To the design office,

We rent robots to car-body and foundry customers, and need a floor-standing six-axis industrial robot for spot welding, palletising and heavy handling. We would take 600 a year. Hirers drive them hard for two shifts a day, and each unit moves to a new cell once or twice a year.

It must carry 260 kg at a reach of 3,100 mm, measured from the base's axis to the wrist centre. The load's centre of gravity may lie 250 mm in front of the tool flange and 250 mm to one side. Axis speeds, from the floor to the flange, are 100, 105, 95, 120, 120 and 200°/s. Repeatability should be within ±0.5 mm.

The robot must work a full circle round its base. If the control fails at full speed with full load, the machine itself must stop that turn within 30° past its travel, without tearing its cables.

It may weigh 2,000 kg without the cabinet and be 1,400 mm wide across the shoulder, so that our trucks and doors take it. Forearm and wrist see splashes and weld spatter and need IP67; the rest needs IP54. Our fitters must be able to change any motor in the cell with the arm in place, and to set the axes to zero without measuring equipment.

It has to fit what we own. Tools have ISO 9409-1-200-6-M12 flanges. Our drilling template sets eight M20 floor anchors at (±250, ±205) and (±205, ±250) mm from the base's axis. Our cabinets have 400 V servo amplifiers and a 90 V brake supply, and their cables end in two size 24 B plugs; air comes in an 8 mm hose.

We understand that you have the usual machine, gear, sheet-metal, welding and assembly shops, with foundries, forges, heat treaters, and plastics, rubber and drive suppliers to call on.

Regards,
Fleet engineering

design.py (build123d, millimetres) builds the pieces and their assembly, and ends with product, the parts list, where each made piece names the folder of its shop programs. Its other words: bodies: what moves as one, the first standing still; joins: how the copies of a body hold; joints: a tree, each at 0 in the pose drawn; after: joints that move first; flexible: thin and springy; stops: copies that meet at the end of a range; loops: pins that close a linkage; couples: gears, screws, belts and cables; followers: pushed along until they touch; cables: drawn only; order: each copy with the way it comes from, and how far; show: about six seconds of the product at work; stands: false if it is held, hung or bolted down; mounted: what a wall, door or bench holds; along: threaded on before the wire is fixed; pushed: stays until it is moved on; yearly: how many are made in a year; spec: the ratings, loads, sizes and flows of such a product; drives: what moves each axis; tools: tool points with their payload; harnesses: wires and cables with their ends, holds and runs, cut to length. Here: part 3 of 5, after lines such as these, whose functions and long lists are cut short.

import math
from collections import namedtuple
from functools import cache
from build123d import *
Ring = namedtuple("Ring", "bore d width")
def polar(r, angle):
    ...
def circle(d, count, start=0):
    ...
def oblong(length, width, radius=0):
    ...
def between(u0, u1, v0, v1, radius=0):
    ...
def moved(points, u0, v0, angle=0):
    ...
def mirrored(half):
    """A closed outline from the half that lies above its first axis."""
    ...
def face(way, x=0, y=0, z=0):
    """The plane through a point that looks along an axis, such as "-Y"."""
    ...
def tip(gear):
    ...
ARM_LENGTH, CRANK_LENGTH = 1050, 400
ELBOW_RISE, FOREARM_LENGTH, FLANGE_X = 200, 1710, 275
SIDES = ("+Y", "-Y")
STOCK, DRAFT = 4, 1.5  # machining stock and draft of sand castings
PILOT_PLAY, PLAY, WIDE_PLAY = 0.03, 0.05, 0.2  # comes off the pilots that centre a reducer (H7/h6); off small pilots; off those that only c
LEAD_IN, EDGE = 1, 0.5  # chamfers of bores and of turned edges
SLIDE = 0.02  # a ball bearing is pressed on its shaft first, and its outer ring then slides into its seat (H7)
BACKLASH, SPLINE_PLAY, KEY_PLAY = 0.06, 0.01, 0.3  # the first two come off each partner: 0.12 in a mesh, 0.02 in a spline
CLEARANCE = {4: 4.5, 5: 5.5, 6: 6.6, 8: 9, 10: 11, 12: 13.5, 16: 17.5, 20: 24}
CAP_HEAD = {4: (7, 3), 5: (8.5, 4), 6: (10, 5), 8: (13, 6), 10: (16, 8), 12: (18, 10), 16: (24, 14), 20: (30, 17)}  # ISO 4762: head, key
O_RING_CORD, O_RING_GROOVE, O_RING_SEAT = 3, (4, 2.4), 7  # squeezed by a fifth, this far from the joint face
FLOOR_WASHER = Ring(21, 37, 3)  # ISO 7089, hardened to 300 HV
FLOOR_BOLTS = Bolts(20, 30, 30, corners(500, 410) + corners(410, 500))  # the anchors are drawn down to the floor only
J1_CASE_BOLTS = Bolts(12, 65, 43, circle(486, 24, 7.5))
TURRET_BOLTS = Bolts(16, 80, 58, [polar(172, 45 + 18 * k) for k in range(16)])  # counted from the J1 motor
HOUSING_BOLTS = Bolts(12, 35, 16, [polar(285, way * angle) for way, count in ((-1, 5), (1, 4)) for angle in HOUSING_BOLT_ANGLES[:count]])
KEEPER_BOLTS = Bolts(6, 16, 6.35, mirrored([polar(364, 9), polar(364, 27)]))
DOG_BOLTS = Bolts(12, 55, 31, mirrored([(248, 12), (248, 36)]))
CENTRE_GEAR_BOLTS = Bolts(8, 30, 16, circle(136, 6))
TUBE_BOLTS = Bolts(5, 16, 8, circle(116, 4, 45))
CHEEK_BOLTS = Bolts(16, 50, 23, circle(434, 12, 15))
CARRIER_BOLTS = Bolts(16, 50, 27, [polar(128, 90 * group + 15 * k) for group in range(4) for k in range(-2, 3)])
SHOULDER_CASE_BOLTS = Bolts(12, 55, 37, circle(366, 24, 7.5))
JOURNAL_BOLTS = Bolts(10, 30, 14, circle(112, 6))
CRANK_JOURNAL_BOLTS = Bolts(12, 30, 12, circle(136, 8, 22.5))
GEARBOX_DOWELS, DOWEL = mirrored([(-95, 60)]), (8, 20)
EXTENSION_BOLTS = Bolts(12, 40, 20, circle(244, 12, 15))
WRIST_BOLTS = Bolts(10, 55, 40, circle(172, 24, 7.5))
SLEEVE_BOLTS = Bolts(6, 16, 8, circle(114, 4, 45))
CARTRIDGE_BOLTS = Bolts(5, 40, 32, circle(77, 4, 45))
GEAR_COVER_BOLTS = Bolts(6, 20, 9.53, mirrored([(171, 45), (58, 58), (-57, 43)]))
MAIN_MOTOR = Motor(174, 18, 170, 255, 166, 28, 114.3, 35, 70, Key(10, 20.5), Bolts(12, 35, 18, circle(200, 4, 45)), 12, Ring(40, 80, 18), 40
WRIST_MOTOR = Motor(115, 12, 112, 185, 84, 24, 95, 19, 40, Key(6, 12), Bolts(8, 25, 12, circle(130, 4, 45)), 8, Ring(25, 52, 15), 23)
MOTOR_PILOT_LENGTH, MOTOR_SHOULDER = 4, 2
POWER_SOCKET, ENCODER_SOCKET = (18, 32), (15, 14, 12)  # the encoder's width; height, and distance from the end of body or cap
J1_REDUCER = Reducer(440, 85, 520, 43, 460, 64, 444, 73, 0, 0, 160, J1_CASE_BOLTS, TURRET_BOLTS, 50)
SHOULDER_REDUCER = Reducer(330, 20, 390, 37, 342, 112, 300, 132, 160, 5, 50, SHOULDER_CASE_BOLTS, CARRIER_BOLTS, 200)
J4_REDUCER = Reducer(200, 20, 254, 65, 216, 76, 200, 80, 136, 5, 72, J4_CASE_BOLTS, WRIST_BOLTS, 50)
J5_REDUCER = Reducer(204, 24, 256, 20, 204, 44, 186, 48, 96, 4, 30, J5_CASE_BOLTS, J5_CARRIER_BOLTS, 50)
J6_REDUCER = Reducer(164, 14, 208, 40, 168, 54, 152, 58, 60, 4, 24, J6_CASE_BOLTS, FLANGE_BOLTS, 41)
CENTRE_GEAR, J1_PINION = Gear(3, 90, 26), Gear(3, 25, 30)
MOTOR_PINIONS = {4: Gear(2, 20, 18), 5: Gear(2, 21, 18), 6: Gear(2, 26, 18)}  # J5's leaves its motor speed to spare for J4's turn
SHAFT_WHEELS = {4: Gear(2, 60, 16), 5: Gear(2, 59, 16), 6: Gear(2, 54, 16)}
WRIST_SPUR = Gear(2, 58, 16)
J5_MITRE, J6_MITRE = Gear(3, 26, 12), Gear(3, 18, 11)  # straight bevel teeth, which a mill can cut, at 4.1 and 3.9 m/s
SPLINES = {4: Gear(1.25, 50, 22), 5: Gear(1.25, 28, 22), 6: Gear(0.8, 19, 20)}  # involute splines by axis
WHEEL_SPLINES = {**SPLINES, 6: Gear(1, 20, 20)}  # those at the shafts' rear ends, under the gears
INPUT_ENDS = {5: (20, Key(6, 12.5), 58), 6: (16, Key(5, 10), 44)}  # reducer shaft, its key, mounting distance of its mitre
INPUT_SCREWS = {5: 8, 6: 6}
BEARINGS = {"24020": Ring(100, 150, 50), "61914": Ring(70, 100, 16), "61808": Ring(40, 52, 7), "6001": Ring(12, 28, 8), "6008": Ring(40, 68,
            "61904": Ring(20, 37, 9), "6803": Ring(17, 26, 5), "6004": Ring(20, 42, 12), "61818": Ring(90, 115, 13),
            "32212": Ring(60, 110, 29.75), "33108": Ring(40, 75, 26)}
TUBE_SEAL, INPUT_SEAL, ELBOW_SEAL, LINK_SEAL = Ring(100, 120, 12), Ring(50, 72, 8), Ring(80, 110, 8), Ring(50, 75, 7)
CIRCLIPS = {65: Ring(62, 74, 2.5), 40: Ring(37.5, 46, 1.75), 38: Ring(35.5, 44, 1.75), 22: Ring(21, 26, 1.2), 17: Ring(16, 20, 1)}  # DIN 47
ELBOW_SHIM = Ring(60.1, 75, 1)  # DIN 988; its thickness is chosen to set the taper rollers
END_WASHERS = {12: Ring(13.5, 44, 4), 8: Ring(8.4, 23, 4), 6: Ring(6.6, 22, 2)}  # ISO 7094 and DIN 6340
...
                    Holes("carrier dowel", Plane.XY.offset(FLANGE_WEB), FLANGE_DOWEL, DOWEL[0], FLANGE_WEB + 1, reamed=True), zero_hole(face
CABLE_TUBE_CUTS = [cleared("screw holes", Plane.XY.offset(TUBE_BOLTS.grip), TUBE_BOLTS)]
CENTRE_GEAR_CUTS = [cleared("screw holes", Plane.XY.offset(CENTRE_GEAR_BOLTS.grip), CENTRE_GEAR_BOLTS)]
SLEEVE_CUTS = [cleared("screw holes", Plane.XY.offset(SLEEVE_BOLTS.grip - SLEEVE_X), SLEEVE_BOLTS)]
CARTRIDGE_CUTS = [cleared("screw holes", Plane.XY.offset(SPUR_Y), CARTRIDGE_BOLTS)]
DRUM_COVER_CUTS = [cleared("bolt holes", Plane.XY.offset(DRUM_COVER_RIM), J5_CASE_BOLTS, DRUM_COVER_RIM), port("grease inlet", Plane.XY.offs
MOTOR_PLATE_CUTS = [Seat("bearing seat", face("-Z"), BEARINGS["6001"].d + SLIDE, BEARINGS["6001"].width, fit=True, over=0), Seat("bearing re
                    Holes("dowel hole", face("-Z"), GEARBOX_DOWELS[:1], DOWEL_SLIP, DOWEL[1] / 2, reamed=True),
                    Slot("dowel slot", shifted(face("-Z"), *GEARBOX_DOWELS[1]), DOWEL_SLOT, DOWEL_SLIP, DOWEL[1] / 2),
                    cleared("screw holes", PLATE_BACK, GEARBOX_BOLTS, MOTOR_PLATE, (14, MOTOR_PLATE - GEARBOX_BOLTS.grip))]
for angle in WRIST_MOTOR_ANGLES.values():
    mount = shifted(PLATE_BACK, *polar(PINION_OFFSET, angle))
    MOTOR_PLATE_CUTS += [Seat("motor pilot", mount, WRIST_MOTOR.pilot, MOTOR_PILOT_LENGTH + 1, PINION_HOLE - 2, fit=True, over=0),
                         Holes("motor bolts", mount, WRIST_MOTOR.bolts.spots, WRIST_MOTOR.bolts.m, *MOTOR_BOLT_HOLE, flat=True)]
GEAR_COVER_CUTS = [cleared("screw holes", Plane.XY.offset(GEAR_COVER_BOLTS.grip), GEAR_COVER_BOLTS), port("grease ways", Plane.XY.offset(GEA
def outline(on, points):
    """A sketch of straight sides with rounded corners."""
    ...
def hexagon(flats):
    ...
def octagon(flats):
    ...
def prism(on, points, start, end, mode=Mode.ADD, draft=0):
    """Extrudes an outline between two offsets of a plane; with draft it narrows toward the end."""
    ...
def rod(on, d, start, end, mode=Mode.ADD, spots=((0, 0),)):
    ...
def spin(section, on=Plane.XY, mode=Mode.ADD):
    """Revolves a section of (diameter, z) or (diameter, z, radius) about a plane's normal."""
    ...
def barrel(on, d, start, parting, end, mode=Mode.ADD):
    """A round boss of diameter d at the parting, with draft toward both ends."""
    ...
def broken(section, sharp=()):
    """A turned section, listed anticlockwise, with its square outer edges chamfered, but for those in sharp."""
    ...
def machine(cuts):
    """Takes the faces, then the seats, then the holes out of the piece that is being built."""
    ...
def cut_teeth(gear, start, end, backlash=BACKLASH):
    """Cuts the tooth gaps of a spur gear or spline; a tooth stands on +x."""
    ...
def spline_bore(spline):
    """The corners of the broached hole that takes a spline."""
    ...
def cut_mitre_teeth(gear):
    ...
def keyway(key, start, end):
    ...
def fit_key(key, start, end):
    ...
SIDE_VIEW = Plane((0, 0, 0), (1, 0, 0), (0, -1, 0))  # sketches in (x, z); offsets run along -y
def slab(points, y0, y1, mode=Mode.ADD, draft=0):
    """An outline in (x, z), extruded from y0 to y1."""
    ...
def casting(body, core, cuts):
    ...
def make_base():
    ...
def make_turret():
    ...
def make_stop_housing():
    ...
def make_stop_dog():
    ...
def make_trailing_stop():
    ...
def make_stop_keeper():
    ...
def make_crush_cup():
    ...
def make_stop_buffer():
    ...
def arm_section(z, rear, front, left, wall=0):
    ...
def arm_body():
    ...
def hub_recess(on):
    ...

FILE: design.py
@cache
def arm_core():
    with BuildPart() as core:
        loft([arm_section(*row, ARM_WALL) for row in ARM_ROWS])
        prism(Plane.XY, oblong(600, 600), ARM_ROWS[0][0] - 10, ARM_ROWS[0][0] + ARM_WALL, Mode.SUBTRACT)
        for side in (1, -1):  # the walls thicken into the ears
            prism(face("+X"), [(FORK_FLOOR - 130, side * 150), (FORK_FLOOR + 10, side * (EAR_IN - 14)), (ARM_LENGTH + 10, side * (EAR_IN - 14)), (ARM_LENGTH + 10, side * 150)], -200, 300, Mode.SUBTRACT)
        prism(face("+X"), between(FORK_FLOOR, ARM_LENGTH + 160, -EAR_IN, EAR_IN, 55), -120, 150)
        rod(face("+Y"), ARM_BOSS_D - 10, CRANK_BEARING_Y - 10, ARM_BOSS_Y, Mode.SUBTRACT)
        rod(face("+Y"), 138, 0, ARM_BOSS_Y + 50)
        prism(face("+X"), between(-150, FOOT_WINDOW[1], -FOOT_WINDOW[3], -FOOT_WINDOW[2], 20), -150, FOOT_WINDOW[0])
        prism(face("+X"), between(HEAD_WINDOW[1], ARM_LENGTH, -HEAD_WINDOW[3], -HEAD_WINDOW[2], 12), -120, HEAD_WINDOW[0])
        slab(FORK_WALL + moved(FORK_WALL[::-1], 0, -ARM_WALL), -EAR_OUT, EAR_OUT, Mode.SUBTRACT)
        prism(Plane.XY, FORK_WALL_HOLE, FORK_WALL[1][1] - ARM_WALL, FORK_FLOOR)
        rod(face("+Y", z=ARM_LENGTH), ELBOW_SEAL.bore - 2 * STOCK, -EAR_OUT - 40, EAR_OUT + 40)
        hub_recess(ARM_HUB_FACE)
    return core.part


def make_lower_arm():
    return casting(arm_body(), arm_core(), ARM_CUTS)


def fork_lugs(parting):
    """The round end of a fork for the rear link, with the bosses for the pin's head and its sleeve."""
    axis, reach = face("+Y", -CRANK_LENGTH), LINK_GAP / 2 + LUG_THICK
    barrel(axis, LUG_D + 4, LINK_Y - reach + 2, parting, LINK_Y + reach - 2)
    barrel(axis, LUG_BOSS + 2, LINK_Y - reach - 3, parting, LINK_Y + reach + 3)


def fork_gap(points):
    slab(points, LINK_Y - LINK_GAP / 2 - 3, LINK_Y + LINK_GAP / 2 + 3)
    for way in SIDES:
        rod(face(way, -CRANK_LENGTH, LINK_Y), LUG_BOSS, LINK_GAP / 2 - 3, LINK_GAP / 2 + 4, Mode.SUBTRACT)


def crank_blend_section(y, spread):
    (front, top, radius), (_, bottom, _) = CRANK_FORK[0], CRANK_FORK[-1]
    return outline(SIDE_VIEW.offset(-y), [(front + spread, top + spread / 2, radius + spread / 4), *CRANK_BLEND_REAR, (front + spread, bottom - spread / 2, radius + spread / 4)])


@cache
def crank_body():
    with BuildPart() as body:
        barrel(face("+Y"), HUB_D, CRANK_IN, CRANK_PARTING, CASE_FACE + STOCK)
        for k in range(CRANK_POCKETS):
            if k != CRANK_POCKETS // 2:
                prism(face("+Y").rotated((0, 360 * k / CRANK_POCKETS, 0)), between(CRANK_POCKET[0], HUB_D, -CRANK_POCKET[1] / 2, CRANK_POCKET[1] / 2, 6), CASE_FACE + 10, CRANK_POCKET[2], Mode.SUBTRACT, DRAFT)
        barrel(face("+Y"), CRANK_BOSS_D, CRANK_BOSS_Y - STOCK, CRANK_PARTING, CRANK_PARTING)
        slab(CRANK_WEB, CRANK_PARTING, LINK_Y + LINK_GAP / 2 + 3, draft=DRAFT)
        slab(CRANK_WEB, CRANK_PARTING, LINK_Y + LINK_GAP / 2 + LUG_THICK - 2, draft=DRAFT)
        slab(CRANK_RIB, CRANK_PARTING, CASE_FACE - 14, draft=8)
        slab(CRANK_FORK, CRANK_PARTING, LINK_Y - LINK_GAP / 2 - LUG_THICK + 2, draft=DRAFT)
        loft([crank_blend_section(*row) for row in CRANK_BLEND])
        fork_lugs(CRANK_PARTING)
    return body.part


@cache
def crank_core():
    with BuildPart() as core:
        fork_gap(CRANK_GAP)
        hub_recess(CRANK_HUB_FACE)
    return core.part


def make_crank():
    return casting(crank_body(), crank_core(), CRANK_CUTS)


@cache
def link_body():
    with BuildPart() as body:
        loft([outline(Plane.XY.offset(z), mirrored([(front, 0, 0), (front - 1, LINK_WIDTH / 2, 7), (rear + 1, LINK_WIDTH / 2, 7), (rear, 0, 0)])) for z, rear, front in LINK_ROWS])
        for end in (0, ARM_LENGTH):
            barrel(face("+Y", z=end), LINK_BOSS.d, -LINK_BOSS.width / 2 - STOCK, 0, LINK_BOSS.width / 2 + STOCK)
    return body.part


@cache
def link_core():
    with BuildPart() as core:
        rod(SIDE_VIEW, LINK_BOSS.bore, -LINK_BOSS.width, LINK_BOSS.width, spots=[(0, 0), (0, ARM_LENGTH)])
    return core.part


def make_rear_link():
    return casting(link_body(), link_core(), [LINK_TOOLING, *LINK_CUTS])


# ---------------------------------------------------------------- forearm and extension
def forearm_section(x, half, bottom, top, fullness):
    power = lambda v: math.copysign(abs(v) ** (2 / fullness), v)
    with BuildSketch(SHAFT_AXIS.offset(x)) as sketch:
        with BuildLine():
            for way in (1, -1):
                points = [((top if u > 0 else -bottom) * power(u), way * half * power(v)) for u, v in (polar(1, 22.5 * k) for k in range(9))]
                Spline(*points, tangents=[(0, way), (0, -way)])
        make_face()
    return sketch.sketch.face()


def equipment_pads(pads, rise):
    for x, height in pads:
        prism(face("+Z", x, 0, rise + height), mirrored([(EQUIPMENT_PAD[0] / 2 + 3, 0, 0), (EQUIPMENT_PAD[0] / 2 + 2, EQUIPMENT_PAD[1] / 2 + 2, 14), (-EQUIPMENT_PAD[0] / 2 - 2, EQUIPMENT_PAD[1] / 2 + 2, 14),
                                                        (-EQUIPMENT_PAD[0] / 2 - 3, 0, 0)]), -28, STOCK + 1, draft=5)
        prism(face("+X", x, 0, rise + height + STOCK), mirrored([(0, 0), (-1.5, 50), (2, 50)]), -25, 25, Mode.SUBTRACT)  # draft on the stock


def lever_blend_section(y, spread):
    rear, front, floor, radius = LEVER_BLEND_CORNER
    return outline(SIDE_VIEW.offset(-y), between(rear - spread, front + spread / 2, floor - spread, ELBOW_RISE, radius))


@cache
def forearm_body():
    with BuildPart() as body:
        loft([forearm_section(*row) for row in FOREARM_ROWS])
        loft([outline(Plane.XY.offset(z), mirrored([(front + 3, 0, 0), (front, nose, 20), (taper, half, 120), (rear, half, 14), (rear - 3, 0, 0)])) for z, rear, front, half, taper, nose in THROAT_ROWS])
        start, end, scale_end = GEARBOX_NOSE
        loft([outline(SHAFT_AXIS.offset(x), [tuple(v * k for v in corner) for corner in GEARBOX]) for x, k in ((GEARBOX_REAR - STOCK, 1), (start, 1), (end, scale_end))], ruled=True)
        spin(FOREARM_FLANGE, SHAFT_AXIS)
        barrel(face("+Y"), ELBOW_LUG_D + 4, -LUG_OUT - STOCK, 0, LUG_OUT + STOCK)
        slab(LEVER, 0, LINK_Y - LINK_GAP / 2 - LUG_THICK + 2, draft=DRAFT)
        lever = extrude(outline(face("+Y"), [(x, -z, r) for x, z, r in LEVER]), LINK_Y + LINK_GAP / 2 + LUG_THICK - 2, taper=DRAFT, mode=Mode.PRIVATE)
        side = extrude(outline(Plane.XY, LEVER_SIDE), 200, both=True, mode=Mode.PRIVATE)
        blend = loft([lever_blend_section(*row) for row in LEVER_BLEND], mode=Mode.PRIVATE)
        add(lever - (side - blend))
        prism(face("+Y", *LEVER_PAD_AT), oblong(*LEVER_PAD, 6), -6, 3, draft=5)
        for way in (1, -1):
            slab(FLANGE_FOOT, 0, way * FLANGE_FOOT_WIDTH / 2, draft=DRAFT)
        fork_lugs(0)
        prism(TRAY_FACE, oblong(*TRAY_PAD, 6), -6, 3, draft=5)
        prism(TRUNK_CLIP_FACE, oblong(28, 28, 8), -16, 3, draft=5)
        for way in SIDES:
            spin([(0, ELBOW_CUP_Y - 3), (98, ELBOW_CUP_Y - 3, 2), (102, LUG_OUT + 5), (0, LUG_OUT + 5)], face(way), Mode.SUBTRACT)
        equipment_pads(FOREARM_PADS, ELBOW_RISE)
        prism(face("+Y", *SIDE_PAD_AT), oblong(SIDE_PAD[0] + 6, SIDE_PAD[1] + 6, 14), -36, STOCK, draft=5)
    return body.part


def elbow_passage():
    with BuildPart() as room:
        prism(face("+X"), between(-120, ELBOW_ROOF, -LUG_IN, LUG_IN, 22), -118, 260)
        prism(Plane.XY, LEVER_ROOT, -90, ELBOW_ROOF + 1, Mode.SUBTRACT)
    return room.part


@cache
def forearm_core():
    with BuildPart() as core:
        rod(SHAFT_AXIS, TUBE_BORE, GEARBOX_WALL[1], JOINT_X + 90)
        loft([outline(SHAFT_AXIS.offset(x), between(bottom, top, -half, half, 22)) for x, half, bottom, top in THROAT_ROOM], ruled=True)
        rod(SHAFT_AXIS, 92, GEARBOX_WALL[0] - 1, GEARBOX_WALL[1] + 1)
        prism(SHAFT_AXIS, GEAR_ROOM, GEARBOX_REAR - 70, GEARBOX_WALL[0])
        add(elbow_passage())
        slab(LEVER_POCKET, -30, LEVER_WEB_Y)
        fork_gap(between(-480, LEVER_GAP_END, -90, 90))
    return core.part

def make_forearm():
    return casting(forearm_body(), forearm_core(), FOREARM_CUTS)


@cache
def extension_body():
    with BuildPart() as body:
        spin(EXTENSION, face("+X"))
        equipment_pads(EXTENSION_PADS, 0)
    return body.part


@cache
def extension_core():
    with BuildPart() as core:
        spin(EXTENSION_ROOM, face("+X"))
    return core.part


def make_extension():
    with BuildPart() as piece:
        add(extension_body())
        add(extension_core(), mode=Mode.SUBTRACT)
        for line, outside in zip(EXTENSION_TURNED.values(), (-20, EXTENSION_BOLTS.grip + 7, EXTENSION_LENGTH + 10)):
            spin([*line, (line[-1][0], outside), (line[0][0], outside)], face("+X"), Mode.SUBTRACT)
        machine(EXTENSION_CUTS)
    return piece.part


def make_motor_plate():
    with BuildPart() as plate:
        prism(Plane.XY, GEARBOX, 0, MOTOR_PLATE)
        rod(Plane.XY, PINION_HOLE, 0, MOTOR_PLATE, Mode.SUBTRACT, circle(2 * PINION_OFFSET, 3))
        machine(MOTOR_PLATE_CUTS)
    return plate.part


# ---------------------------------------------------------------- wrist housings
@cache
def wrist_body():
    with BuildPart() as body:
        spin(NECK, face("+X"))
        spin(WRIST_HUB, face("+Y"))
        for way in ("+Z", "-Z"):
            prism(face(way, STOP_PAD_X), oblong(STOP_PAD[0] + 8, STOP_PAD[1] + 8, 8), 44, STOP_PAD_Z, draft=5)
    return body.part


@cache
def wrist_core():
    with BuildPart() as core:
        spin([(0, WRIST_REAR - 60), (NECK_BORE, WRIST_REAR - 60), (NECK_BORE, -20, 6), (0, -20)], face("+X"))
        spin([(0, -WRIST_SIDE - 40), (NECK_BORE - 1, -WRIST_SIDE - 40), (NECK_BORE - 1, 30, 10), (56, 38), (56, WRIST_SIDE + 40), (0, WRIST_SIDE + 40)], face("+Y"))
    return core.part


def make_wrist_body():
    with BuildPart() as piece:
        add(casting(wrist_body(), wrist_core(), WRIST_BODY_CUTS + WRIST_BODY_PORTS))
        spin(ring_section(Ring(WRIST_BOLT_SEAT, 220, 8)), face("+X", WRIST_REAR + WRIST_BOLTS.grip), Mode.SUBTRACT)
    return piece.part


@cache
def yoke_body():
    with BuildPart() as body:
        spin([(0, DRUM_OUT - STOCK), (DRUM_D, DRUM_OUT - STOCK), (DRUM_D - 2, DRUM_IN, 3), (0, DRUM_IN)], face("+Y"))
        loft([outline(Plane.YZ.offset(x), mirrored([(DRUM_IN, half, 6), (DRUM_OUT + 1, half, 6), (DRUM_OUT - 3, 0, 0)])) for x, half in YOKE_WEB])
        spin(YOKE_CONE, face("+X"))
        spin(YOKE_NOSE, face("+Y", LAY_X))
        slab(GEAR_CASE, GEAR_CASE_Y[0], GEAR_CASE_Y[1] + STOCK, draft=0.6)
        rod(face("+Y"), *YOKE_EAR, spots=mirrored([YOKE_EAR_AT]))
        rod(J6_PORTS[0], 20, -30, 0)
    return body.part


@cache
def yoke_core():
    with BuildPart() as core:
        rod(face("+Y"), J5_REDUCER.barrel - 2 * STOCK, DRUM_OUT - 40, DRUM_IN + 2)
        rod(face("+Y"), BEARINGS["61818"].d - 2 * STOCK, DRUM_IN, GEAR_CASE_Y[1] + 40)
        spin([(0, 8), (56, 8, 5), (56, GEAR_CASE_Y[1] + 40), (0, GEAR_CASE_Y[1] + 40)], face("+Y", LAY_X))
        spin([(0, LAY_X + 8), (63, LAY_X + 8, 5), (63, YOKE_FRONT + 50), (0, YOKE_FRONT + 50)], face("+X"))
    return core.part


def make_tilting_housing():
    return casting(yoke_body(), yoke_core(), YOKE_CUTS + YOKE_PORTS)


def make_gear_cover():
    with BuildPart() as cover:
        prism(Plane.XY, GEAR_CASE, 0, GEAR_COVER_BOLTS.grip)
        machine(GEAR_COVER_CUTS)
    return cover.part


# ---------------------------------------------------------------- turned pieces
def turned(section, cuts=()):
    with BuildPart() as piece:
        spin(broken(section))
        machine(cuts)
    return piece.part


def make_cable_tube():
    return turned(CABLE_TUBE_SECTION, CABLE_TUBE_CUTS)


def make_shoulder_plate():
    return turned(PLATE_SECTION, PLATE_CUTS)


def make_crank_journal():
    return turned(CRANK_JOURNAL_SECTION, CRANK_JOURNAL_CUTS)


def make_elbow_journal():
    return turned(JOURNAL_SECTION, JOURNAL_CUTS)


def make_elbow_cap():
    return turned(CAP_SECTION)


def make_link_pin():
    with BuildPart() as pin:
        spin(broken(PIN_SECTION))
        prism(Plane.XY, hexagon(PIN_SOCKET[0] + 0.1), PIN_HEAD[1] - PIN_SOCKET[1], PIN_HEAD[1], Mode.SUBTRACT)
    return pin.part


def make_link_spacer():
    return turned(ring_section(SPACER))


def make_link_sleeve():
    return turned(ring_section(LINK_SLEEVE))


def make_link_preload_ring():
    return turned(ring_section(PRELOAD_RING))


def make_pinion_sleeve():
    return turned(SLEEVE_SECTION, SLEEVE_CUTS)


def make_bearing_cartridge():
    return turned(CARTRIDGE_SECTION, CARTRIDGE_CUTS)


def make_drum_cover():
    return turned(DRUM_COVER_SECTION, DRUM_COVER_CUTS)


def make_tool_flange():
    return turned(TOOL_FLANGE_SECTION, TOOL_FLANGE_CUTS)


# ---------------------------------------------------------------- gears and shafts
def make_centre_gear():
    with BuildPart() as gear:
        spin(broken(CENTRE_GEAR_SECTION))
        machine(CENTRE_GEAR_CUTS)
        cut_teeth(CENTRE_GEAR, 0, CENTRE_GEAR.width)
    return gear.part


def make_j1_pinion():
    with BuildPart() as pinion:
        spin(broken(J1_PINION_SECTION))
        keyway(MAIN_MOTOR.key, 0, J1_PINION_LENGTH)
        cut_teeth(J1_PINION, J1_PINION_LENGTH - J1_PINION.width, J1_PINION_LENGTH)
    return pinion.part


def make_motor_pinion(axis):
    with BuildPart() as pinion:
        spin(broken(pinion_section(axis), [(WRIST_MOTOR.shaft, PINION_WASHER_Z)] if axis in LONG_PINIONS else []))
        keyway(WRIST_MOTOR.key, 0, pinion_length(axis))
        cut_teeth(MOTOR_PINIONS[axis], *pinion_teeth(axis))
    return pinion.part


def splined_wheel(gear, spline, hub, length):
    with BuildPart() as wheel:
        spin(broken(wheel_section(gear, spline, hub, length)))
        prism(Plane.XY, spline_bore(spline), 0, length, Mode.SUBTRACT)
        cut_teeth(gear, 0, gear.width)
    return wheel.part


def make_shaft_wheel(axis):
    return splined_wheel(SHAFT_WHEELS[axis], WHEEL_SPLINES[axis], WHEEL_HUBS[axis], WHEEL_LENGTH)


def make_wrist_spur():
    return splined_wheel(WRIST_SPUR, SPLINES[6], SPUR_HUB, SPUR_LENGTH)


def make_shaft_end(axis):
    with BuildPart() as end:
        spin(broken(stub_section(axis)))
        cut_teeth(WHEEL_SPLINES[axis], STUB_ENDS[axis], WHEEL_X[axis] + WHEEL_SPLINE, SPLINE_PLAY)
    return end.part


def make_shaft_tube(axis):
    d, wall, start, end = TUBES[axis]
    with BuildPart() as tube:
        spin(ring_section(Ring(d - 2 * wall, d, end - start)))
    return tube.part


def make_shaft_socket(axis):
    with BuildPart() as socket:
        spin(broken(socket_section(axis)))
        prism(Plane.XY, spline_bore(SPLINES[axis]), 0, SOCKETS[axis][1], Mode.SUBTRACT)
    return socket.part


def bevel_pinion(section, gear, spline, end):
    with BuildPart() as pinion:
        spin(broken(section))
        cut_mitre_teeth(gear)
        cut_teeth(spline, end - spline.width, end, SPLINE_PLAY)
    return pinion.part


def make_j5_bevel_pinion():
    return bevel_pinion(J5_PINION_SECTION, J5_MITRE, SPLINES[5], J5_PINION_END)


def make_j6_bevel_pinion():
    return bevel_pinion(J6_PINION_SECTION, J6_MITRE, SPLINES[6], J6_PINION_END)


def make_cross_pinion():
    return bevel_pinion(CROSS_PINION_SECTION, J6_MITRE, SPLINES[6], CROSS_PINION_END)


def make_bevel_gear(axis):
    mitre = J5_MITRE if axis == 5 else J6_MITRE
    with BuildPart() as gear:
        spin(broken(bevel_gear_section(mitre, axis)))
        keyway(INPUT_ENDS[axis][1], 0, INPUT_ENDS[axis][2])
        cut_mitre_teeth(mitre)
    return gear.part


# ---------------------------------------------------------------- bought: servo motors (mounting face at z = 0, shaft toward -z, sockets on +x)
def motor_zones(motor):
    """Where the stator, the brake and the rear end shield lie along the frame."""
    shield = motor.length - motor.bearing.width - 4
    return (motor.bearing.width + 12, round(0.66 * motor.length)), (round(0.72 * motor.length), shield), shield


def make_motor_frame(motor):
    shield = motor_zones(motor)[2]
    with BuildPart() as frame:
        prism(Plane.XY, oblong(motor.flange, motor.flange, motor.flange / 12), 0, motor.plate)
        prism(Plane.XY, octagon(motor.body), motor.plate, motor.length)
        rod(Plane.XY, motor.pilot - PLAY, -MOTOR_PILOT_LENGTH, 0)
        socket = face("+X", motor.body / 2, 0, motor.length - POWER_SOCKET[1])
        prism(socket, oblong(38, 38, 4), 0, 5)
        rod(socket, motor.socket + 4, 0, POWER_SOCKET[0])
        spin([(0, -MOTOR_PILOT_LENGTH), (motor.pilot - 20, -MOTOR_PILOT_LENGTH), (motor.pilot - 20, 0), (motor.bearing.bore + 0.2, 0), (motor.bearing.bore + 0.2, 6), (motor.bearing.d, 6), (motor.bearing.d, motor.bearing.width + 6),
              (motor.body - 14, motor.bearing.width + 6), (motor.body - 14, shield), (motor.bearing.d, shield), (motor.bearing.d, motor.length - 4), (motor.bearing.bore + 2, motor.length - 4),
              (motor.bearing.bore + 2, motor.length), (0, motor.length)], mode=Mode.SUBTRACT)
        rod(Plane.XY, CLEARANCE[motor.bolts.m], 0, motor.plate, Mode.SUBTRACT, motor.bolts.spots)
    return frame.part


def make_motor_stator(motor):
    (start, end), bore, d = motor_zones(motor)[0], round(0.56 * motor.body) + 2, motor.body - 14
    with BuildPart() as stator:  # laminations between two winding heads
        spin([(bore + 6, start, 4), (d - 10, start, 4), (d - 10, start + 16), (d, start + 16), (d, end - 16), (d - 10, end - 16), (d - 10, end, 4), (bore + 6, end, 4), (bore + 6, end - 16), (bore, end - 16),
              (bore, start + 16), (bore + 6, start + 16)])
    return stator.part


def make_motor_brake(motor):
    (start, end), bore, d = motor_zones(motor)[1], motor.bearing.bore + 10, motor.body - 24
    with BuildPart() as brake:  # friction plate, the gap for the rotor's disc, armature and coil
        spin([(bore, start), (d, start), (d, end), (bore, end), (bore, start + 10.2), (d - 12, start + 10.2), (d - 12, start + 4.8), (bore, start + 4.8)])
    return brake.part


def make_motor_rotor(motor):
    (start, end), (brake, _), _ = motor_zones(motor)
    journal, magnets, disc = motor.bearing.bore - PLAY, round(0.56 * motor.body), motor.body - 40
    with BuildPart() as rotor:  # shaft, magnets, brake disc and code disc
        spin([(0, -motor.shaft_length), (motor.shaft - 2, -motor.shaft_length), (motor.shaft - 0.02, 1 - motor.shaft_length), (motor.shaft - 0.02, -MOTOR_SHOULDER), (journal, -MOTOR_SHOULDER), (journal, start + 16),
              (magnets, start + 16), (magnets, end - 16), (journal, end - 16), (journal, brake + 5), (disc, brake + 5), (disc, brake + 10), (journal, brake + 10), (journal, motor.length - 2), (10, motor.length - 2),
              (10, motor.length + 6), (44, motor.length + 6), (44, motor.length + 8), (0, motor.length + 8)])
        fit_key(motor.key, 4 - motor.shaft_length, -MOTOR_SHOULDER - 6)
        rod(Plane.XY, motor.end_screw, -motor.shaft_length, 2.5 * motor.end_screw - motor.shaft_length, Mode.SUBTRACT)
    return rotor.part

def make_encoder():
    with BuildPart() as encoder:  # the absolute encoder's board with its reading head, on three posts
        rod(Plane.XY, 6, 0, 12, spots=circle(56, 3, 60))
        rod(Plane.XY, 66, 12, 13.6)
        prism(face("+Z", 16), oblong(10, 12), 9, 12)
        prism(face("+Z", -8), oblong(14, 14), 13.6, 15.5)
    return encoder.part


def make_motor_cap(motor):
    with BuildPart() as cap:
        prism(Plane.XY, octagon(motor.cap), 0, motor.cap_length - 3, draft=6)
        chamfer(cap.edges().group_by(Axis.Z)[-1], 3)
        prism(Plane.XY, oblong(0.4 * motor.cap, 0.4 * motor.cap, 6), motor.cap_length - 3, motor.cap_length)
        socket = face("+X", motor.cap / 2, 0, ENCODER_SOCKET[2])
        prism(socket, oblong(20, 0.4 * motor.cap, 3), -6, 10)
        rod(Plane.XY, 7, motor.cap_length - 5, motor.cap_length, spots=circle(0.78 * motor.cap, 4, 45))  # screw heads
        rod(socket, ENCODER_SOCKET[0], 0, ENCODER_SOCKET[1])
        prism(Plane.XY, octagon(motor.cap - 12), 0, motor.cap_length - 6, Mode.SUBTRACT)
    return cap.part


# ---------------------------------------------------------------- bought: cycloidal reducers (the case's mounting face at z = 0, the carrier toward +z)
def main_bearings(reducer, gap):
    """The line where case and carrier meet, rising in z: two angular-contact races with a rib of the case between them."""
    low, high, d = -reducer.spigot_length, reducer.barrel_end, min(reducer.carrier, reducer.spigot - 16)
    third = (high - low) / 3
    return [(d + gap, low + third - 8), (d - 16 + gap, low + third), (d - 16 + gap, low + 1.5 * third), (d + gap, low + 1.5 * third + 8)]


def make_reducer_case(reducer):
    low, spigot, race = -reducer.spigot_length, reducer.spigot - PILOT_PLAY, main_bearings(reducer, 0.02)
    with BuildPart() as case:
        spin([(race[0][0], low), (spigot - 2, low), (spigot, low + 1), *ring_groove(reducer.spigot, -O_RING_SEAT, PILOT_PLAY), (spigot, 0), (reducer.d - 2, 0), (reducer.d, 1),
              (reducer.d, reducer.flange - 1), (reducer.d - 2, reducer.flange), (reducer.barrel - PILOT_PLAY, reducer.flange), (reducer.barrel - PILOT_PLAY, reducer.barrel_end - 1), (reducer.barrel - 2, reducer.barrel_end),
              (race[0][0], reducer.barrel_end), *race[::-1]])
        bolts = reducer.case_bolts
        rod(Plane.XY, CLEARANCE[bolts.m], 0, reducer.flange, Mode.SUBTRACT, bolts.spots)
        if bolts.grip < reducer.flange:
            rod(Plane.XY, CAP_HEAD[bolts.m][0] + 1, bolts.grip, reducer.flange, Mode.SUBTRACT, bolts.spots)
    return case.part


def carrier_thread(reducer):
    return reducer.carrier_bolts.length - reducer.carrier_bolts.grip + 4


def make_reducer_carrier(reducer):
    low, race, top = 13 - reducer.spigot_length, main_bearings(reducer, -PLAY), reducer.length + reducer.pilot_length
    d = reducer.carrier - (PLAY if reducer.pilot else PILOT_PLAY)
    rim = [(race[0][0], reducer.barrel_end + 1), (d, reducer.barrel_end + 1)] if d > race[0][0] else []
    pilot = [(reducer.pilot - PILOT_PLAY, reducer.length), (reducer.pilot - PILOT_PLAY, top - EDGE), (reducer.pilot - 1, top), (reducer.pilot - 12, top), (reducer.pilot - 12, reducer.length - 1)] if reducer.pilot else []
    with BuildPart() as carrier:
        spin([(reducer.bore + PLAY, low), (race[0][0], low), *race, *rim, (d, reducer.length), *pilot, (reducer.bore + PLAY, reducer.length - bool(pilot)),
              (reducer.bore + PLAY, 20.1), (reducer.bore + 21, 20.1), (reducer.bore + 21, 3.9), (reducer.bore + PLAY, 3.9)])
        rod(Plane.XY, reducer.carrier_bolts.m, reducer.length - carrier_thread(reducer), reducer.length, Mode.SUBTRACT, reducer.carrier_bolts.spots)
        if reducer == J5_REDUCER:
            rod(Plane.XY, 10, low, top, Mode.SUBTRACT, J5_GREASE_WAYS)
        if reducer == J6_REDUCER:
            rod(Plane.XY, DOWEL[0], reducer.length - DOWEL[1] / 2, reducer.length, Mode.SUBTRACT, FLANGE_DOWEL)
    return carrier.part


def sun(reducer):
    """The cycloidal disc in the case's pin ring, and the input gear, drawn without their teeth"""
    low, d = 2 - reducer.spigot_length, main_bearings(reducer, -1)[0][0]
    return [(d, low), (d, low + 10), (reducer.bore, low + 10), (reducer.bore, 4), (reducer.bore + 20, 4), (reducer.bore + 20, 20), (reducer.bore, 20)]


def make_j1_reducer_input():
    top = CENTRE_GEAR_Z - BASE_HEIGHT
    with BuildPart() as sleeve:
        spin([(104, 2 - J1_REDUCER.spigot_length), *sun(J1_REDUCER), (J1_REDUCER.bore, top), (CENTRE_GEAR_BORE - PLAY, top), (CENTRE_GEAR_BORE - PLAY, top + 8), (104, top + 8)])
        rod(Plane.XY, CENTRE_GEAR_BOLTS.m, top - 18, top, Mode.SUBTRACT, CENTRE_GEAR_BOLTS.spots)
    return sleeve.part


def make_shoulder_reducer_input():
    top, floor = MOTOR_FACE - CASE_FACE - MOTOR_PILOT_LENGTH - 1, MOTOR_FACE - CASE_FACE - MAIN_MOTOR.shaft_length - 3
    with BuildPart() as gear:
        spin([(0, 2 - SHOULDER_REDUCER.spigot_length), *sun(SHOULDER_REDUCER), (SHOULDER_REDUCER.bore, top - 3), (SHOULDER_REDUCER.bore - 3, top), (MAIN_MOTOR.shaft, top), (MAIN_MOTOR.shaft, floor), (0, floor)])
        keyway(MAIN_MOTOR.key, floor, top)
    return gear.part


def make_j4_reducer_input():
    end = TUBES[4][3] + 5 - JOINT_X - EXTENSION_LENGTH
    with BuildPart() as sleeve:
        spin([(54, end), (tip(SPLINES[4]), end), (tip(SPLINES[4]), end + 28), (J4_REDUCER.bore - 4, end + 28), (J4_REDUCER.bore, end + 34), (J4_REDUCER.bore, 2 - J4_REDUCER.spigot_length), *sun(J4_REDUCER), (J4_REDUCER.bore, 70), (54, 70)])
        cut_teeth(SPLINES[4], end, end + 27, SPLINE_PLAY)
    return sleeve.part


def keyed_input(reducer, axis, shoulder, way, tail):
    """An input shaft whose keyed end carries a mitre gear against a shoulder."""
    d, key, back = INPUT_ENDS[axis]
    end = shoulder + way * (back - (J5_HEAD if axis == 5 else J6_HEAD)[0][1] - 1)
    with BuildPart() as shaft:
        spin([(0, 2 - reducer.spigot_length), *sun(reducer), (0, 20)])
        rod(Plane.XY, reducer.bore, *sorted((shoulder, tail)))
        rod(Plane.XY, d - 0.02, *sorted((shoulder, end)))
        fit_key(key, *sorted((shoulder + way * 2, end - way * 2)))
        rod(Plane.XY, INPUT_SCREWS[axis], *sorted((end, end - way * 20)), Mode.SUBTRACT)
    return shaft.part


def make_j5_reducer_input():
    return keyed_input(J5_REDUCER, 5, J5_REDUCER.length, 1, -20)


def make_j6_reducer_input():
    return keyed_input(J6_REDUCER, 6, LAY_X + INPUT_ENDS[6][2] - YOKE_FRONT, -1, 50)


# ---------------------------------------------------------------- bought: bearings, seals and fasteners
def make_ring(ring):
    with BuildPart() as piece:
        spin(ring_section(ring))
    return piece.part


def ball_track(size, play=0):
    """The inner ring's land, with the groove that the balls run in."""
    bore, d, width = BEARINGS[size]
    land = bore + 0.32 * (d - bore) + play
    return [(land, 0.25 * width), (land - 0.25 * width, width / 2, 0.3 * width), (land, 0.75 * width)]


def make_outer_ring(size):
    """A ball or spherical roller bearing's outer ring, with its balls or rollers and seals in one solid"""
    (bore, d, width), balls = BEARINGS[size], ball_track(size, 0.06)
    land, rim = balls[0][0], d - 0.3 * (d - bore)
    with BuildPart() as ring:
        spin([(land, 0.3), (rim, 0.3), (rim, 0), (d, 0, 0.6), (d, width, 0.6), (rim, width), (rim, width - 0.3), (land, width - 0.3), *balls[::-1]])
    return ring.part


def make_inner_ring(size):
    (bore, _, width), track = BEARINGS[size], ball_track(size)
    with BuildPart() as ring:
        spin([(bore, 0, 0.6), (track[0][0], 0), *track, (track[0][0], width), (bore, width, 0.6)])
    return ring.part


def raceway(size, share):
    """The diameter of a taper roller bearing's outer raceway, a share of its width from the cup's back."""
    bore, d, width = BEARINGS[size]
    return d - 0.42 * (d - bore) + 0.5 * share * width


def make_taper_cup(size):
    _, d, width = BEARINGS[size]
    with BuildPart() as cup:
        spin([(raceway(size, 0), 0), (d, 0, 1), (d, 0.78 * width), (raceway(size, 0.78), 0.78 * width)])
    return cup.part


def make_taper_cone(size):
    bore, d, width = BEARINGS[size]
    rib = bore + 0.36 * (d - bore)
    with BuildPart() as cone:
        spin([(bore, CONE_SETBACK * width), (raceway(size, CONE_SETBACK) - PLAY, CONE_SETBACK * width), (raceway(size, 0.8) - PLAY, 0.8 * width), (rib, 0.88 * width), (rib, width), (bore, width, 1)])
    return cone.part


def make_needle_bearing():
    """A drawn cup with its needles in one solid"""
    bore, d, width = NEEDLE_BEARING
    with BuildPart() as cup:
        spin([(bore + 1, 0), (d, 0, 0.8), (d, width, 0.8), (bore + 1, width), (bore + SLIDE, width - 1.5), (bore + SLIDE, 1.5)])
    return cup.part


def make_lip_seal(seal, wall=2):
    bore, d, width = seal
    with BuildPart() as ring:
        spin([(bore + wall, 0), (d, 0), (d, width), (d - 2 * wall, width), (d - 2 * wall, wall), (bore + 3 * wall, wall), (bore + 3 * wall, width - wall / 2), (bore + wall, width - wall / 2),
              (bore, width - wall), (bore, width - 1.5 * wall)])
    return ring.part


def make_o_ring(bore):
    with BuildPart() as ring:
        Torus(bore / 2 - O_RING_GROOVE[1] + O_RING_CORD / 2, O_RING_CORD / 2)
    return ring.part


def make_circlip(size):
    ring = CIRCLIPS[size]
    with BuildPart() as clip:
        spin(ring_section(ring))
        prism(Plane.XY, between(0, ring.d, -ring.bore / 14, ring.bore / 14), 0, ring.width, Mode.SUBTRACT)
    return clip.part


@cache
def make_screw(m, length):
    head, key = CAP_HEAD[m]
    with BuildPart() as screw:
        spin([(0, -length), (m - 1.2, -length), (m, 0.6 - length), (m, 0), (head, 0), (head, 0.9 * m), (0.88 * head, m), (0, m)])
        prism(Plane.XY, hexagon(key), 0.45 * m, m, Mode.SUBTRACT)
    return screw.part


def make_dowel():
    return turned([(0, 0), (DOWEL[0], 0), DOWEL, (0, DOWEL[1])])


def make_diamond_pin():
    head = DOWEL[0] - SLIDE
    with BuildPart() as pin:
        spin(broken([(0, 0), (head, 0), (head, DIAMOND_HEAD), (DIAMOND_SHANK, DIAMOND_HEAD), (DIAMOND_SHANK, DOWEL[1]), (0, DOWEL[1])]))
        flats = mirrored([(DIAMOND_WIDTH / 2, 0), (DIAMOND_LAND / 2, head / 2), (head, head / 2)])
        for angle in (0, 180):
            prism(Plane.XY, moved(flats, 0, 0, angle), 0, DIAMOND_HEAD, Mode.SUBTRACT)
    return pin.part


def make_locknut():
    with BuildPart() as nut:
        spin([(LOCKNUT.bore, 0), (LOCKNUT.d - 8, 0), (LOCKNUT.d, 2), (LOCKNUT.d, LOCKNUT.width), (LOCKNUT.bore, LOCKNUT.width)])
        with PolarLocations(LOCKNUT.d / 2, 4):
            Box(4, 5, 3 * LOCKNUT.width, mode=Mode.SUBTRACT)
    return nut.part


def make_grease_nipple():
    with BuildPart() as nipple:
        spin([(0, -5.5), (10, -5.5), (10, 0), (6, 4), (4.5, 7), (6.5, 9), (5, 12), (0, 12)])
        prism(Plane.XY, circle(12.7, 6), 0, 4)
    return nipple.part


def make_grease_plug():
    with BuildPart() as plug:
        rod(Plane.XY, 10, -8, 0)
        prism(Plane.XY, circle(5.8, 6), -4, 0, Mode.SUBTRACT)
    return plug.part


# ---------------------------------------------------------------- pads, covers, cable brackets, panel and sockets
def flange_frame(flange):
    """The plane across a flange at the start of its edge: x leaves the web, y is the web's normal."""
    along = (Vector(flange.end) - Vector(flange.start)).normalized()
    return Plane(flange.start, (along.Y, -along.X, 0), -along)


def folded(sheet):
    """A flat web whose flanges are folded up square, at a radius of one thickness."""
    t = sheet.thickness
    with BuildPart() as piece:
        prism(Plane.XY, sheet.web, 0, t)
        for window in sheet.windows:
            prism(Plane.XY, window, 0, t, Mode.SUBTRACT)
        for d, spots in sheet.holes:
            rod(Plane.XY, d, 0, t, Mode.SUBTRACT, spots)
        for flange in sheet.flanges:
            frame, width = flange_frame(flange), math.dist(flange.start, flange.end)
            prism(frame, [(-1, 0), (2 * t, 0, 2 * t), (2 * t, flange.height), (t, flange.height), (t, t, t), (-1, t)], -width, 0)
            for d, spots in flange.holes:
                rod(Plane(frame.offset(-width / 2).origin, -frame.z_dir, frame.x_dir), d, t, 2 * t, Mode.SUBTRACT, spots)
    return piece.part


def shim(ring, bolts):
    with BuildPart() as piece:
        spin(ring_section(ring))
        rod(Plane.XY, CLEARANCE[bolts.m], 0, ring.width, Mode.SUBTRACT, bolts.spots)
    return piece.part


def make_sleeve_shim():
    return shim(SLEEVE_SHIM, SLEEVE_BOLTS)


def make_cartridge_shim():
    return shim(CARTRIDGE_SHIM, CARTRIDGE_BOLTS)


def make_zero_plate():
    with BuildPart() as plate:
        add(folded(ZERO_PLATE))
        prism(Plane.XY, oblong(*ZERO_TICK[:2]), ZERO_PLATE.thickness - ZERO_TICK[2], ZERO_PLATE.thickness, Mode.SUBTRACT)
    return plate.part


def make_floor_plate():
    with BuildPart() as plate:
        rod(Plane.XY, FLOOR_PLATE_D, 0, FLOOR_PLATE_BOLTS.grip)
        rod(Plane.XY, CLEARANCE[FLOOR_PLATE_BOLTS.m], 0, FLOOR_PLATE_BOLTS.grip, Mode.SUBTRACT, FLOOR_PLATE_BOLTS.spots)
    return plate.part


def make_arm_buffer():
    return folded(BUFFER_SHEET)


def make_wrist_stop():
    return folded(STOP_SHEET)


def make_hand_cover():
    return folded(HAND_COVER_SHEET)


def make_connector_panel():
    return folded(PANEL)


def make_cable_shelf():
    return folded(SHELF)


def make_cable_post():
    return folded(POST)


def make_cable_bracket():
    return folded(ARM_BRACKET)


def make_service_tray():
    return folded(TRAY)


def make_panel_socket():
    with BuildPart() as socket:  # size 24 B bulkhead housing with its insert and lever pins
        prism(Plane.XY, oblong(*PANEL_SOCKET[:2], 4), 0, SOCKET_BOLTS.grip)
        prism(Plane.XY, oblong(SOCKET_WINDOW[0] + 11, PANEL_SOCKET[1], 5), 0, PANEL_SOCKET[2])
        prism(Plane.XY, oblong(SOCKET_WINDOW[0] - 10, SOCKET_WINDOW[1] - 1, 3), -PANEL.thickness, 0)
        prism(Plane.XY, oblong(*SOCKET_WINDOW, 3), 12, PANEL_SOCKET[2], Mode.SUBTRACT)
        rod(face("+Y", z=16), 8, -27, 27, spots=[(57, 0), (-57, 0)])
        rod(Plane.XY, CLEARANCE[SOCKET_BOLTS.m], 0, SOCKET_BOLTS.grip, Mode.SUBTRACT, SOCKET_BOLTS.spots)
    return socket.part


def make_battery_case():
    with BuildPart() as case:
        prism(Plane.XY, oblong(BATTERY[0], BATTERY[0], 16), *BATTERY[1:])
        prism(Plane.XY, oblong(BATTERY[0] + 16, BATTERY[0] + 16, 5), 0, BATTERY_BOLTS.grip)
        rod(Plane.XY, CELL[0] + 1.2, BATTERY[2] - CELL[1], BATTERY[2], Mode.SUBTRACT, CELL_SPOTS)
        rod(Plane.XY, LID_SCREW.m, BATTERY[2] - LID_SCREW.length, BATTERY[2], Mode.SUBTRACT)
        rod(Plane.XY, CLEARANCE[BATTERY_BOLTS.m], 0, BATTERY_BOLTS.grip, Mode.SUBTRACT, BATTERY_BOLTS.spots)
    return case.part


def make_battery_lid():
    with BuildPart() as lid:
        prism(Plane.XY, oblong(BATTERY[0], BATTERY[0], 16), 0, LID_SCREW.grip)
        fillet(lid.edges().group_by(Axis.Z)[-1], 2)
        rod(Plane.XY, CLEARANCE[LID_SCREW.m], 0, LID_SCREW.grip, Mode.SUBTRACT)
    return lid.part


def make_cell():
    with BuildPart() as cell:
        rod(Plane.XY, CELL[0], -CELL[1] / 2, CELL[1] / 2 - CELL_CAP[1])
        rod(Plane.XY, CELL_CAP[0], 0, CELL[1] / 2)
    return cell.part


def make_bulkhead(bore, floor):
    d, _, length = BULKHEAD
    with BuildPart() as fitting:
        prism(Plane.XY, circle(22, 6), 0, 5)
        rod(Plane.XY, d, -length, 0)
        rod(Plane.XY, 14, 5, 14)
        rod(Plane.XY, bore, floor, 14, Mode.SUBTRACT)
    return fitting.part


def make_nut(d, flats, height):
    with BuildPart() as nut:
        prism(Plane.XY, hexagon(flats), 0, height)
        rod(Plane.XY, d, 0, height, Mode.SUBTRACT)
    return nut.part


def make_earth_stud():
    with BuildPart() as stud:
        prism(Plane.XY, circle(15, 6), 0, EARTH_COLLAR)
        rod(Plane.XY, 6, -EARTH_REACH, EARTH_REACH)
    return stud.part


def make_grommet():
    with BuildPart() as grommet:
        spin([(LEAD_D, -14), (LEAD_HOLE_D - 3, -14), (LEAD_HOLE_D, -11), (LEAD_HOLE_D, 0), (LEAD_HOLE_D + 10, 0), (LEAD_HOLE_D + 10, 5, 2), (LEAD_D + 14, 5), (LEAD_D + 8, 10), (LEAD_D, 10)])
    return grommet.part


def make_clip(d):
    with BuildPart() as clip:  # a rubber-lined loop along x, beside its screw
        prism(Plane.XY, between(-8, 8, -9, CLIP_REACH + d / 2, 3), 0, CLIP_BOLT.grip)
        spin(ring_section(Ring(d, d + 2 * CLIP_BOLT.grip - 0.4, 16)), face("+X", -8, CLIP_REACH + d / 2, CLIP_BOLT.grip + d / 2 + 0.2))
        rod(Plane.XY, 8.4, 0, CLIP_BOLT.grip, Mode.SUBTRACT)
    return clip.part


# ---------------------------------------------------------------- places
FLIP = Rot(180, 0, 0)


def up(place, z):
    return place * Pos(0, 0, z)


def turn(place, angle):
    return place * Rot(0, 0, angle)


def heads(bolts, *places):
    """Where the heads of a bolt pattern bear, from the joint faces that it closes."""
    return [place * Pos(*spot, bolts.grip) for place in places for spot in bolts.spots]


def each(piece, places):
    return [place * piece for place in places]


def screws(bolts, *places):
    return each(make_screw(bolts.m, bolts.length), heads(bolts, *places))


def o_ring_place(unit):
    return up(unit, -O_RING_SEAT)


J1_UNIT = up(BASE * J1_AXIS.location, BASE_HEIGHT)
CENTRE_GEAR_AT = up(J1_UNIT, CENTRE_GEAR_Z - BASE_HEIGHT)
TUBE_AT = up(BASE, TABLE_TOP)
STOP_AT, DOG_AT = BASE * J1_STOP.location, BASE * J1_DOG.location
KEEPER_AT, CUPS = up(STOP_AT, HOUSING_Z[2]), [STOP_AT * on.location for on in POST_FACES]
CHEEKS = [SHOULDER * face(way).location for way in ("-Y", "+Y")]  # J2 is on the right, J3 on the left
SHOULDER_CASES = [ARM * ARM_HUB_FACE.location, CRANK * CRANK_HUB_FACE.location]
MAIN_ROTORS = [BASE * J1_MOTOR_FACE.location, *[up(cheek, MOTOR_FACE) for cheek in CHEEKS]]
MAIN_MOTORS = [turn(rotor, angle) for rotor, angle in zip(MAIN_ROTORS, (90, -90, 90))]
J1_PINION_AT = up(MAIN_ROTORS[0], -MOTOR_SHOULDER) * FLIP
HAND_COVERS = [up(BASE * face(way, HAND_HOLE[0], 0, HAND_HOLE[1]).location, HAND_COVER_Y) for way in SIDES]
BUFFERS = [BASE * on.location for on in J2_BUFFER_SEATS] + [ARM * on.location for on in LINK_BUFFER_SEATS]
CRANK_BEARING = up(CHEEKS[1], CRANK_BEARING_Y)
EARS = [ARM * face(way, z=ARM_LENGTH).location for way in SIDES]
LINK_ENDS = [LINK * face(way, z=end).location for end in (0, ARM_LENGTH) for way in SIDES]
SHAFT = FOREARM * SHAFT_AXIS.location
EXTENSION_AT = FOREARM * Pos(JOINT_X, 0, ELBOW_RISE)
GEARBOX_AT = FOREARM * GEARBOX_FACE.location
MOUNTS = {axis: GEARBOX_AT * Pos(*polar(PINION_OFFSET, angle), MOTOR_PLATE) for axis, angle in WRIST_MOTOR_ANGLES.items()}
WRIST_MOTORS = [turn(mount, WRIST_SOCKET_ANGLES[axis]) for axis, mount in MOUNTS.items()]
WRIST_ROTORS = [turn(mount, WRIST_MOTOR_ANGLES[axis] + 180 + (180 + WRIST_MOTOR_ANGLES[axis] * SHAFT_WHEELS[axis].teeth) / MOTOR_PINIONS[axis].teeth) for axis, mount in MOUNTS.items()]
PINIONS = {axis: up(rotor, -MOTOR_SHOULDER) * FLIP for axis, rotor in zip(MOUNTS, WRIST_ROTORS)}
PINION_ENDS = [up(place, PINION_WASHER_Z) for place in PINIONS.values()]
J4_UNIT = up(SHAFT, JOINT_X + EXTENSION_LENGTH)
NECK_AXIS, RIGHT_AXIS, LEFT_AXIS, LAY_AXIS, FRONT_AXIS = (WRIST * on.location for on in (face("-X"), face("-Y"), face("+Y"), face("+Y", LAY_X), face("+X")))
J5_UNIT, J6_UNIT = up(LEFT_AXIS, -WRIST_SIDE - J5_REDUCER.length), up(FRONT_AXIS, YOKE_FRONT)
# Each gear is turned so that a tooth meets a gap.
J5_PINION_AT, J5_GEAR_AT = turn(NECK_AXIS, -90), turn(RIGHT_AXIS, 180 / J5_MITRE.teeth)
LAY_ANGLE = 180 / WRIST_SPUR.teeth - 180 / J6_MITRE.teeth
J6_PINION_AT, CROSS_PINIONS = turn(NECK_AXIS, 90), [turn(LEFT_AXIS, 180 / J6_MITRE.teeth), turn(LAY_AXIS, LAY_ANGLE)]
J6_GEAR_AT = turn(up(FRONT_AXIS, LAY_X), 180 / J6_MITRE.teeth - LAY_ANGLE - 90)
J5_GEAR_END, J6_GEAR_END = up(J5_GEAR_AT, J5_HEAD[0][1]) * FLIP, up(J6_GEAR_AT, J6_HEAD[0][1]) * FLIP
CARTRIDGES = [LEFT_AXIS, LAY_AXIS]
GEAR_COVER_AT = up(LEFT_AXIS, GEAR_CASE_Y[1])
NIPPLES = [BASE * J1_INLET_FACE.location, *[cheek * Pos(*PLATE_PORTS[0], MOTOR_FACE) for cheek in CHEEKS], FOREARM * GEARBOX_PORTS[0].location, EXTENSION_AT * J4_PORTS[0].location]
PLUGS = [BASE * OUTLET_FACE.location, *[up(FOREARM * face(way).location, LUG_IN) * FLIP for way in SIDES], up(J5_UNIT * FLIP, DRUM_COVER_HEIGHT),
         *[GEAR_COVER_AT * Pos(*spot, GEAR_COVER_BOLTS.grip) for spot in COVER_PORTS], *[cheek * Pos(*PLATE_PORTS[1], MOTOR_FACE) for cheek in CHEEKS], FOREARM * GEARBOX_PORTS[1].location,
         EXTENSION_AT * J4_PORTS[1].location, *[up(WRIST * on.location, -EDGE) for on in (J5_OUTLET, *J6_PORTS)]]
PANEL_AT = BASE * face("-X", BASE_REAR, 0, PANEL_Z).location
PANEL_OUT = up(PANEL_AT, PANEL.thickness)
PANEL_SOCKETS, BATTERY_AT, EARTH_AT = [PANEL_OUT * Pos(*spot) for spot in SOCKET_SPOTS], PANEL_OUT * Pos(*BATTERY_SPOT), PANEL_AT * Pos(*EARTH_SPOT) * FLIP
BULKHEADS = [PANEL_OUT * Pos(*AIR_SPOT), *[FOREARM * Pos(*spot, TRAY_Z) * FLIP for spot in TRAY_SOCKETS]]  # air in, air out, gripper signals
BRACKET_SEATS = [ARM * on.location for on in BRACKET_FACES]
BRACKETS = [seat * Pos(-BRACKET_RISE, 0, 0) * Rot(0, 90, 0) for seat in BRACKET_SEATS]

GROMMETS = [up(BASE * face(way, LEAD_HOLE[0], 0, LEAD_HOLE[1]).location, LEAD_FACE_Y) for way in ("-Y", "+Y")]
LEAD_CLIPS = [turn(cheek * Pos(*PLATE_JACK_HOLES[hole], CHEEK_OUT + CHEEK_BOLTS.grip), angle) for cheek, hole, angle in zip(CHEEKS, (4, 2), (LEAD_CLIP_SLOPE, 180 - LEAD_CLIP_SLOPE))]
TABLE_CLIP = BASE * TABLE_CLIP_FACE.location
TRUNK_CLIP = FOREARM * TRUNK_CLIP_FACE.location

if __name__ == "__main__":
    assembly = Compound(children=[
        BASE * make_base(),  # Base-1
        BASE * make_turret(),  # Turret-1
        ARM * make_lower_arm(),  # Lower arm-1
        CRANK * make_crank(),  # Crank-1
        LINK * make_rear_link(),  # Rear link-1
        FOREARM * make_forearm(),  # Forearm-1
        EXTENSION_AT * make_extension(),  # Extension-1
        WRIST * make_wrist_body(),  # Wrist body-1
        WRIST * make_tilting_housing(),  # Tilting housing-1
        up(J6_UNIT, J6_REDUCER.length) * make_tool_flange(),  # Tool flange-1

        *screws(FLOOR_BOLTS, BASE),  # Floor bolt
        *each(make_ring(FLOOR_WASHER), [up(head, -FLOOR_WASHER.width) for head in heads(FLOOR_BOLTS, BASE)]),  # Floor washer
        up(BASE, DECK[1] - TUBE_SEAL.width) * make_lip_seal(TUBE_SEAL),  # Tube seal-1
        J1_UNIT * make_reducer_case(J1_REDUCER),  # J1 reducer case-1
        J1_UNIT * make_reducer_carrier(J1_REDUCER),  # J1 reducer carrier-1
        J1_UNIT * make_j1_reducer_input(),  # J1 reducer input-1
        o_ring_place(J1_UNIT) * make_o_ring(J1_REDUCER.spigot),  # J1 O-ring-1
        *screws(J1_CASE_BOLTS, J1_UNIT),  # J1 case bolt
        CENTRE_GEAR_AT * make_centre_gear(),  # Centre gear-1
        *screws(CENTRE_GEAR_BOLTS, CENTRE_GEAR_AT),  # Centre gear screw
        *screws(TURRET_BOLTS, up(J1_UNIT, J1_REDUCER.length)),  # Turret bolt
        TUBE_AT * make_cable_tube(),  # Cable tube-1
        o_ring_place(TUBE_AT) * make_o_ring(CABLE_TUBE.d),  # Tube O-ring-1
        *screws(TUBE_BOLTS, TUBE_AT),  # Tube screw
        J1_PINION_AT * make_j1_pinion(),  # J1 pinion-1
        up(J1_PINION_AT, J1_WASHER_Z) * make_ring(END_WASHERS[12]),  # End washer 12-1
        up(J1_PINION_AT, J1_WASHER_Z + END_WASHERS[12].width) * make_screw(12, 25),  # J1 pinion screw-1
        *each(make_hand_cover(), HAND_COVERS),  # Hand cover
        *screws(HAND_COVER_BOLTS, *HAND_COVERS),  # Hand cover screw
        *each(make_arm_buffer(), BUFFERS),  # Arm buffer

        STOP_AT * make_stop_housing(),  # Stop housing-1
        *screws(HOUSING_BOLTS, up(STOP_AT, HOUSING_Z[0])),  # Stop housing screw
        *each(make_crush_cup(), CUPS),  # Crush cup
        *each(make_stop_buffer(), [up(cup, CUP.width) for cup in CUPS]),  # Stop buffer
        *screws(CUP_BOLT, *[up(cup, CUP.width - CUP_HEAD) * FLIP for cup in CUPS]),  # Crush cup screw
        STOP_AT * make_trailing_stop(),  # Trailing stop-1
        KEEPER_AT * make_stop_keeper(),  # Stop keeper-1
        *screws(KEEPER_BOLTS, KEEPER_AT),  # Stop keeper screw
        DOG_AT * make_stop_dog(),  # Stop dog-1
        *screws(DOG_BOLTS, BASE * DOG_SEAT.location),  # Stop dog screw

        *each(make_motor_frame(MAIN_MOTOR), MAIN_MOTORS),  # Main motor frame
        *each(make_motor_stator(MAIN_MOTOR), MAIN_MOTORS),  # Main motor stator
        *each(make_motor_rotor(MAIN_MOTOR), MAIN_ROTORS),  # Main motor rotor
        *each(make_motor_brake(MAIN_MOTOR), MAIN_MOTORS),  # Main motor brake
        *each(make_ring(MAIN_MOTOR.bearing), [up(motor, z) for motor in MAIN_MOTORS for z in (6, motor_zones(MAIN_MOTOR)[2])]),  # Main motor bearing
        *each(make_encoder(), [up(motor, MAIN_MOTOR.length) for motor in MAIN_MOTORS]),  # Main motor encoder
        *each(make_motor_cap(MAIN_MOTOR), [up(motor, MAIN_MOTOR.length) for motor in MAIN_MOTORS]),  # Main motor cap
        *screws(MAIN_MOTOR.bolts, *MAIN_MOTORS),  # Main motor bolt

        *each(make_reducer_case(SHOULDER_REDUCER), SHOULDER_CASES),  # Shoulder reducer case
        *each(make_reducer_carrier(SHOULDER_REDUCER), [up(cheek, CASE_FACE) for cheek in CHEEKS]),  # Shoulder reducer carrier
        *each(make_shoulder_reducer_input(), [up(cheek, CASE_FACE) for cheek in CHEEKS]),  # Shoulder reducer input
        *each(make_o_ring(SHOULDER_REDUCER.spigot), map(o_ring_place, SHOULDER_CASES)),  # Shoulder O-ring
        *screws(SHOULDER_CASE_BOLTS, *SHOULDER_CASES),  # Shoulder case bolt
        *each(make_shoulder_plate(), [up(cheek, CHEEK_OUT) for cheek in CHEEKS]),  # Shoulder plate
        *each(make_lip_seal(INPUT_SEAL), [up(cheek, INPUT_SEAL_Y + INPUT_SEAL.width) * FLIP for cheek in CHEEKS]),  # Input seal
        *screws(CHEEK_BOLTS, *[up(cheek, CHEEK_OUT) for cheek in CHEEKS]),  # Cheek bolt
        *screws(CARRIER_BOLTS, *[up(cheek, CARRIER_FACE) for cheek in CHEEKS]),  # Carrier bolt
        CRANK * face("+Y").location * make_crank_journal(),  # Crank journal-1
        *screws(CRANK_JOURNAL_BOLTS, CRANK * CRANK_BOSS_FACE.location),  # Crank journal screw
        CRANK_BEARING * make_outer_ring("24020"),  # Crank bearing outer-1
        CRANK_BEARING * make_inner_ring("24020"),  # Crank bearing inner-1

        *each(make_taper_cup("32212"), [up(ear, ELBOW_CUP_Y) for ear in EARS]),  # Elbow bearing outer
        *each(make_taper_cone("32212"), [up(ear, ELBOW_CUP_Y) for ear in EARS]),  # Elbow bearing inner
        *each(make_lip_seal(ELBOW_SEAL), [up(ear, LUG_OUT) * FLIP for ear in EARS]),  # Elbow seal
        *each(make_elbow_journal(), EARS),  # Elbow journal
        *each(make_ring(ELBOW_SHIM), [up(ear, JOURNAL_SHOULDER) * FLIP for ear in EARS]),  # Elbow shim
        *each(make_o_ring(CAP.bore), [up(ear, EAR_OUT + JOURNAL_RIM + CAP_O_RING) for ear in EARS]),  # Cap O-ring
        *screws(JOURNAL_BOLTS, *[up(ear, EAR_OUT) for ear in EARS]),  # Journal screw
        *each(make_elbow_cap(), [up(ear, EAR_OUT + JOURNAL_RIM) for ear in EARS]),  # Elbow cap
        *each(make_taper_cup("33108"), [up(end, LINK_CUP_Z) for end in LINK_ENDS]),  # Link bearing outer
        *each(make_taper_cone("33108"), [up(end, LINK_CUP_Z) for end in LINK_ENDS]),  # Link bearing inner
        *each(make_lip_seal(LINK_SEAL), [up(end, LINK_BOSS.width / 2) * FLIP for end in LINK_ENDS]),  # Link seal
        *each(make_link_spacer(), [up(end, LINK_GAP / 2 - SPACER.width) for end in LINK_ENDS[::2]]),  # Link spacer
        *each(make_link_sleeve(), [up(end, LINK_GAP / 2 - SPACER.width) for end in LINK_ENDS[1::2]]),  # Link sleeve
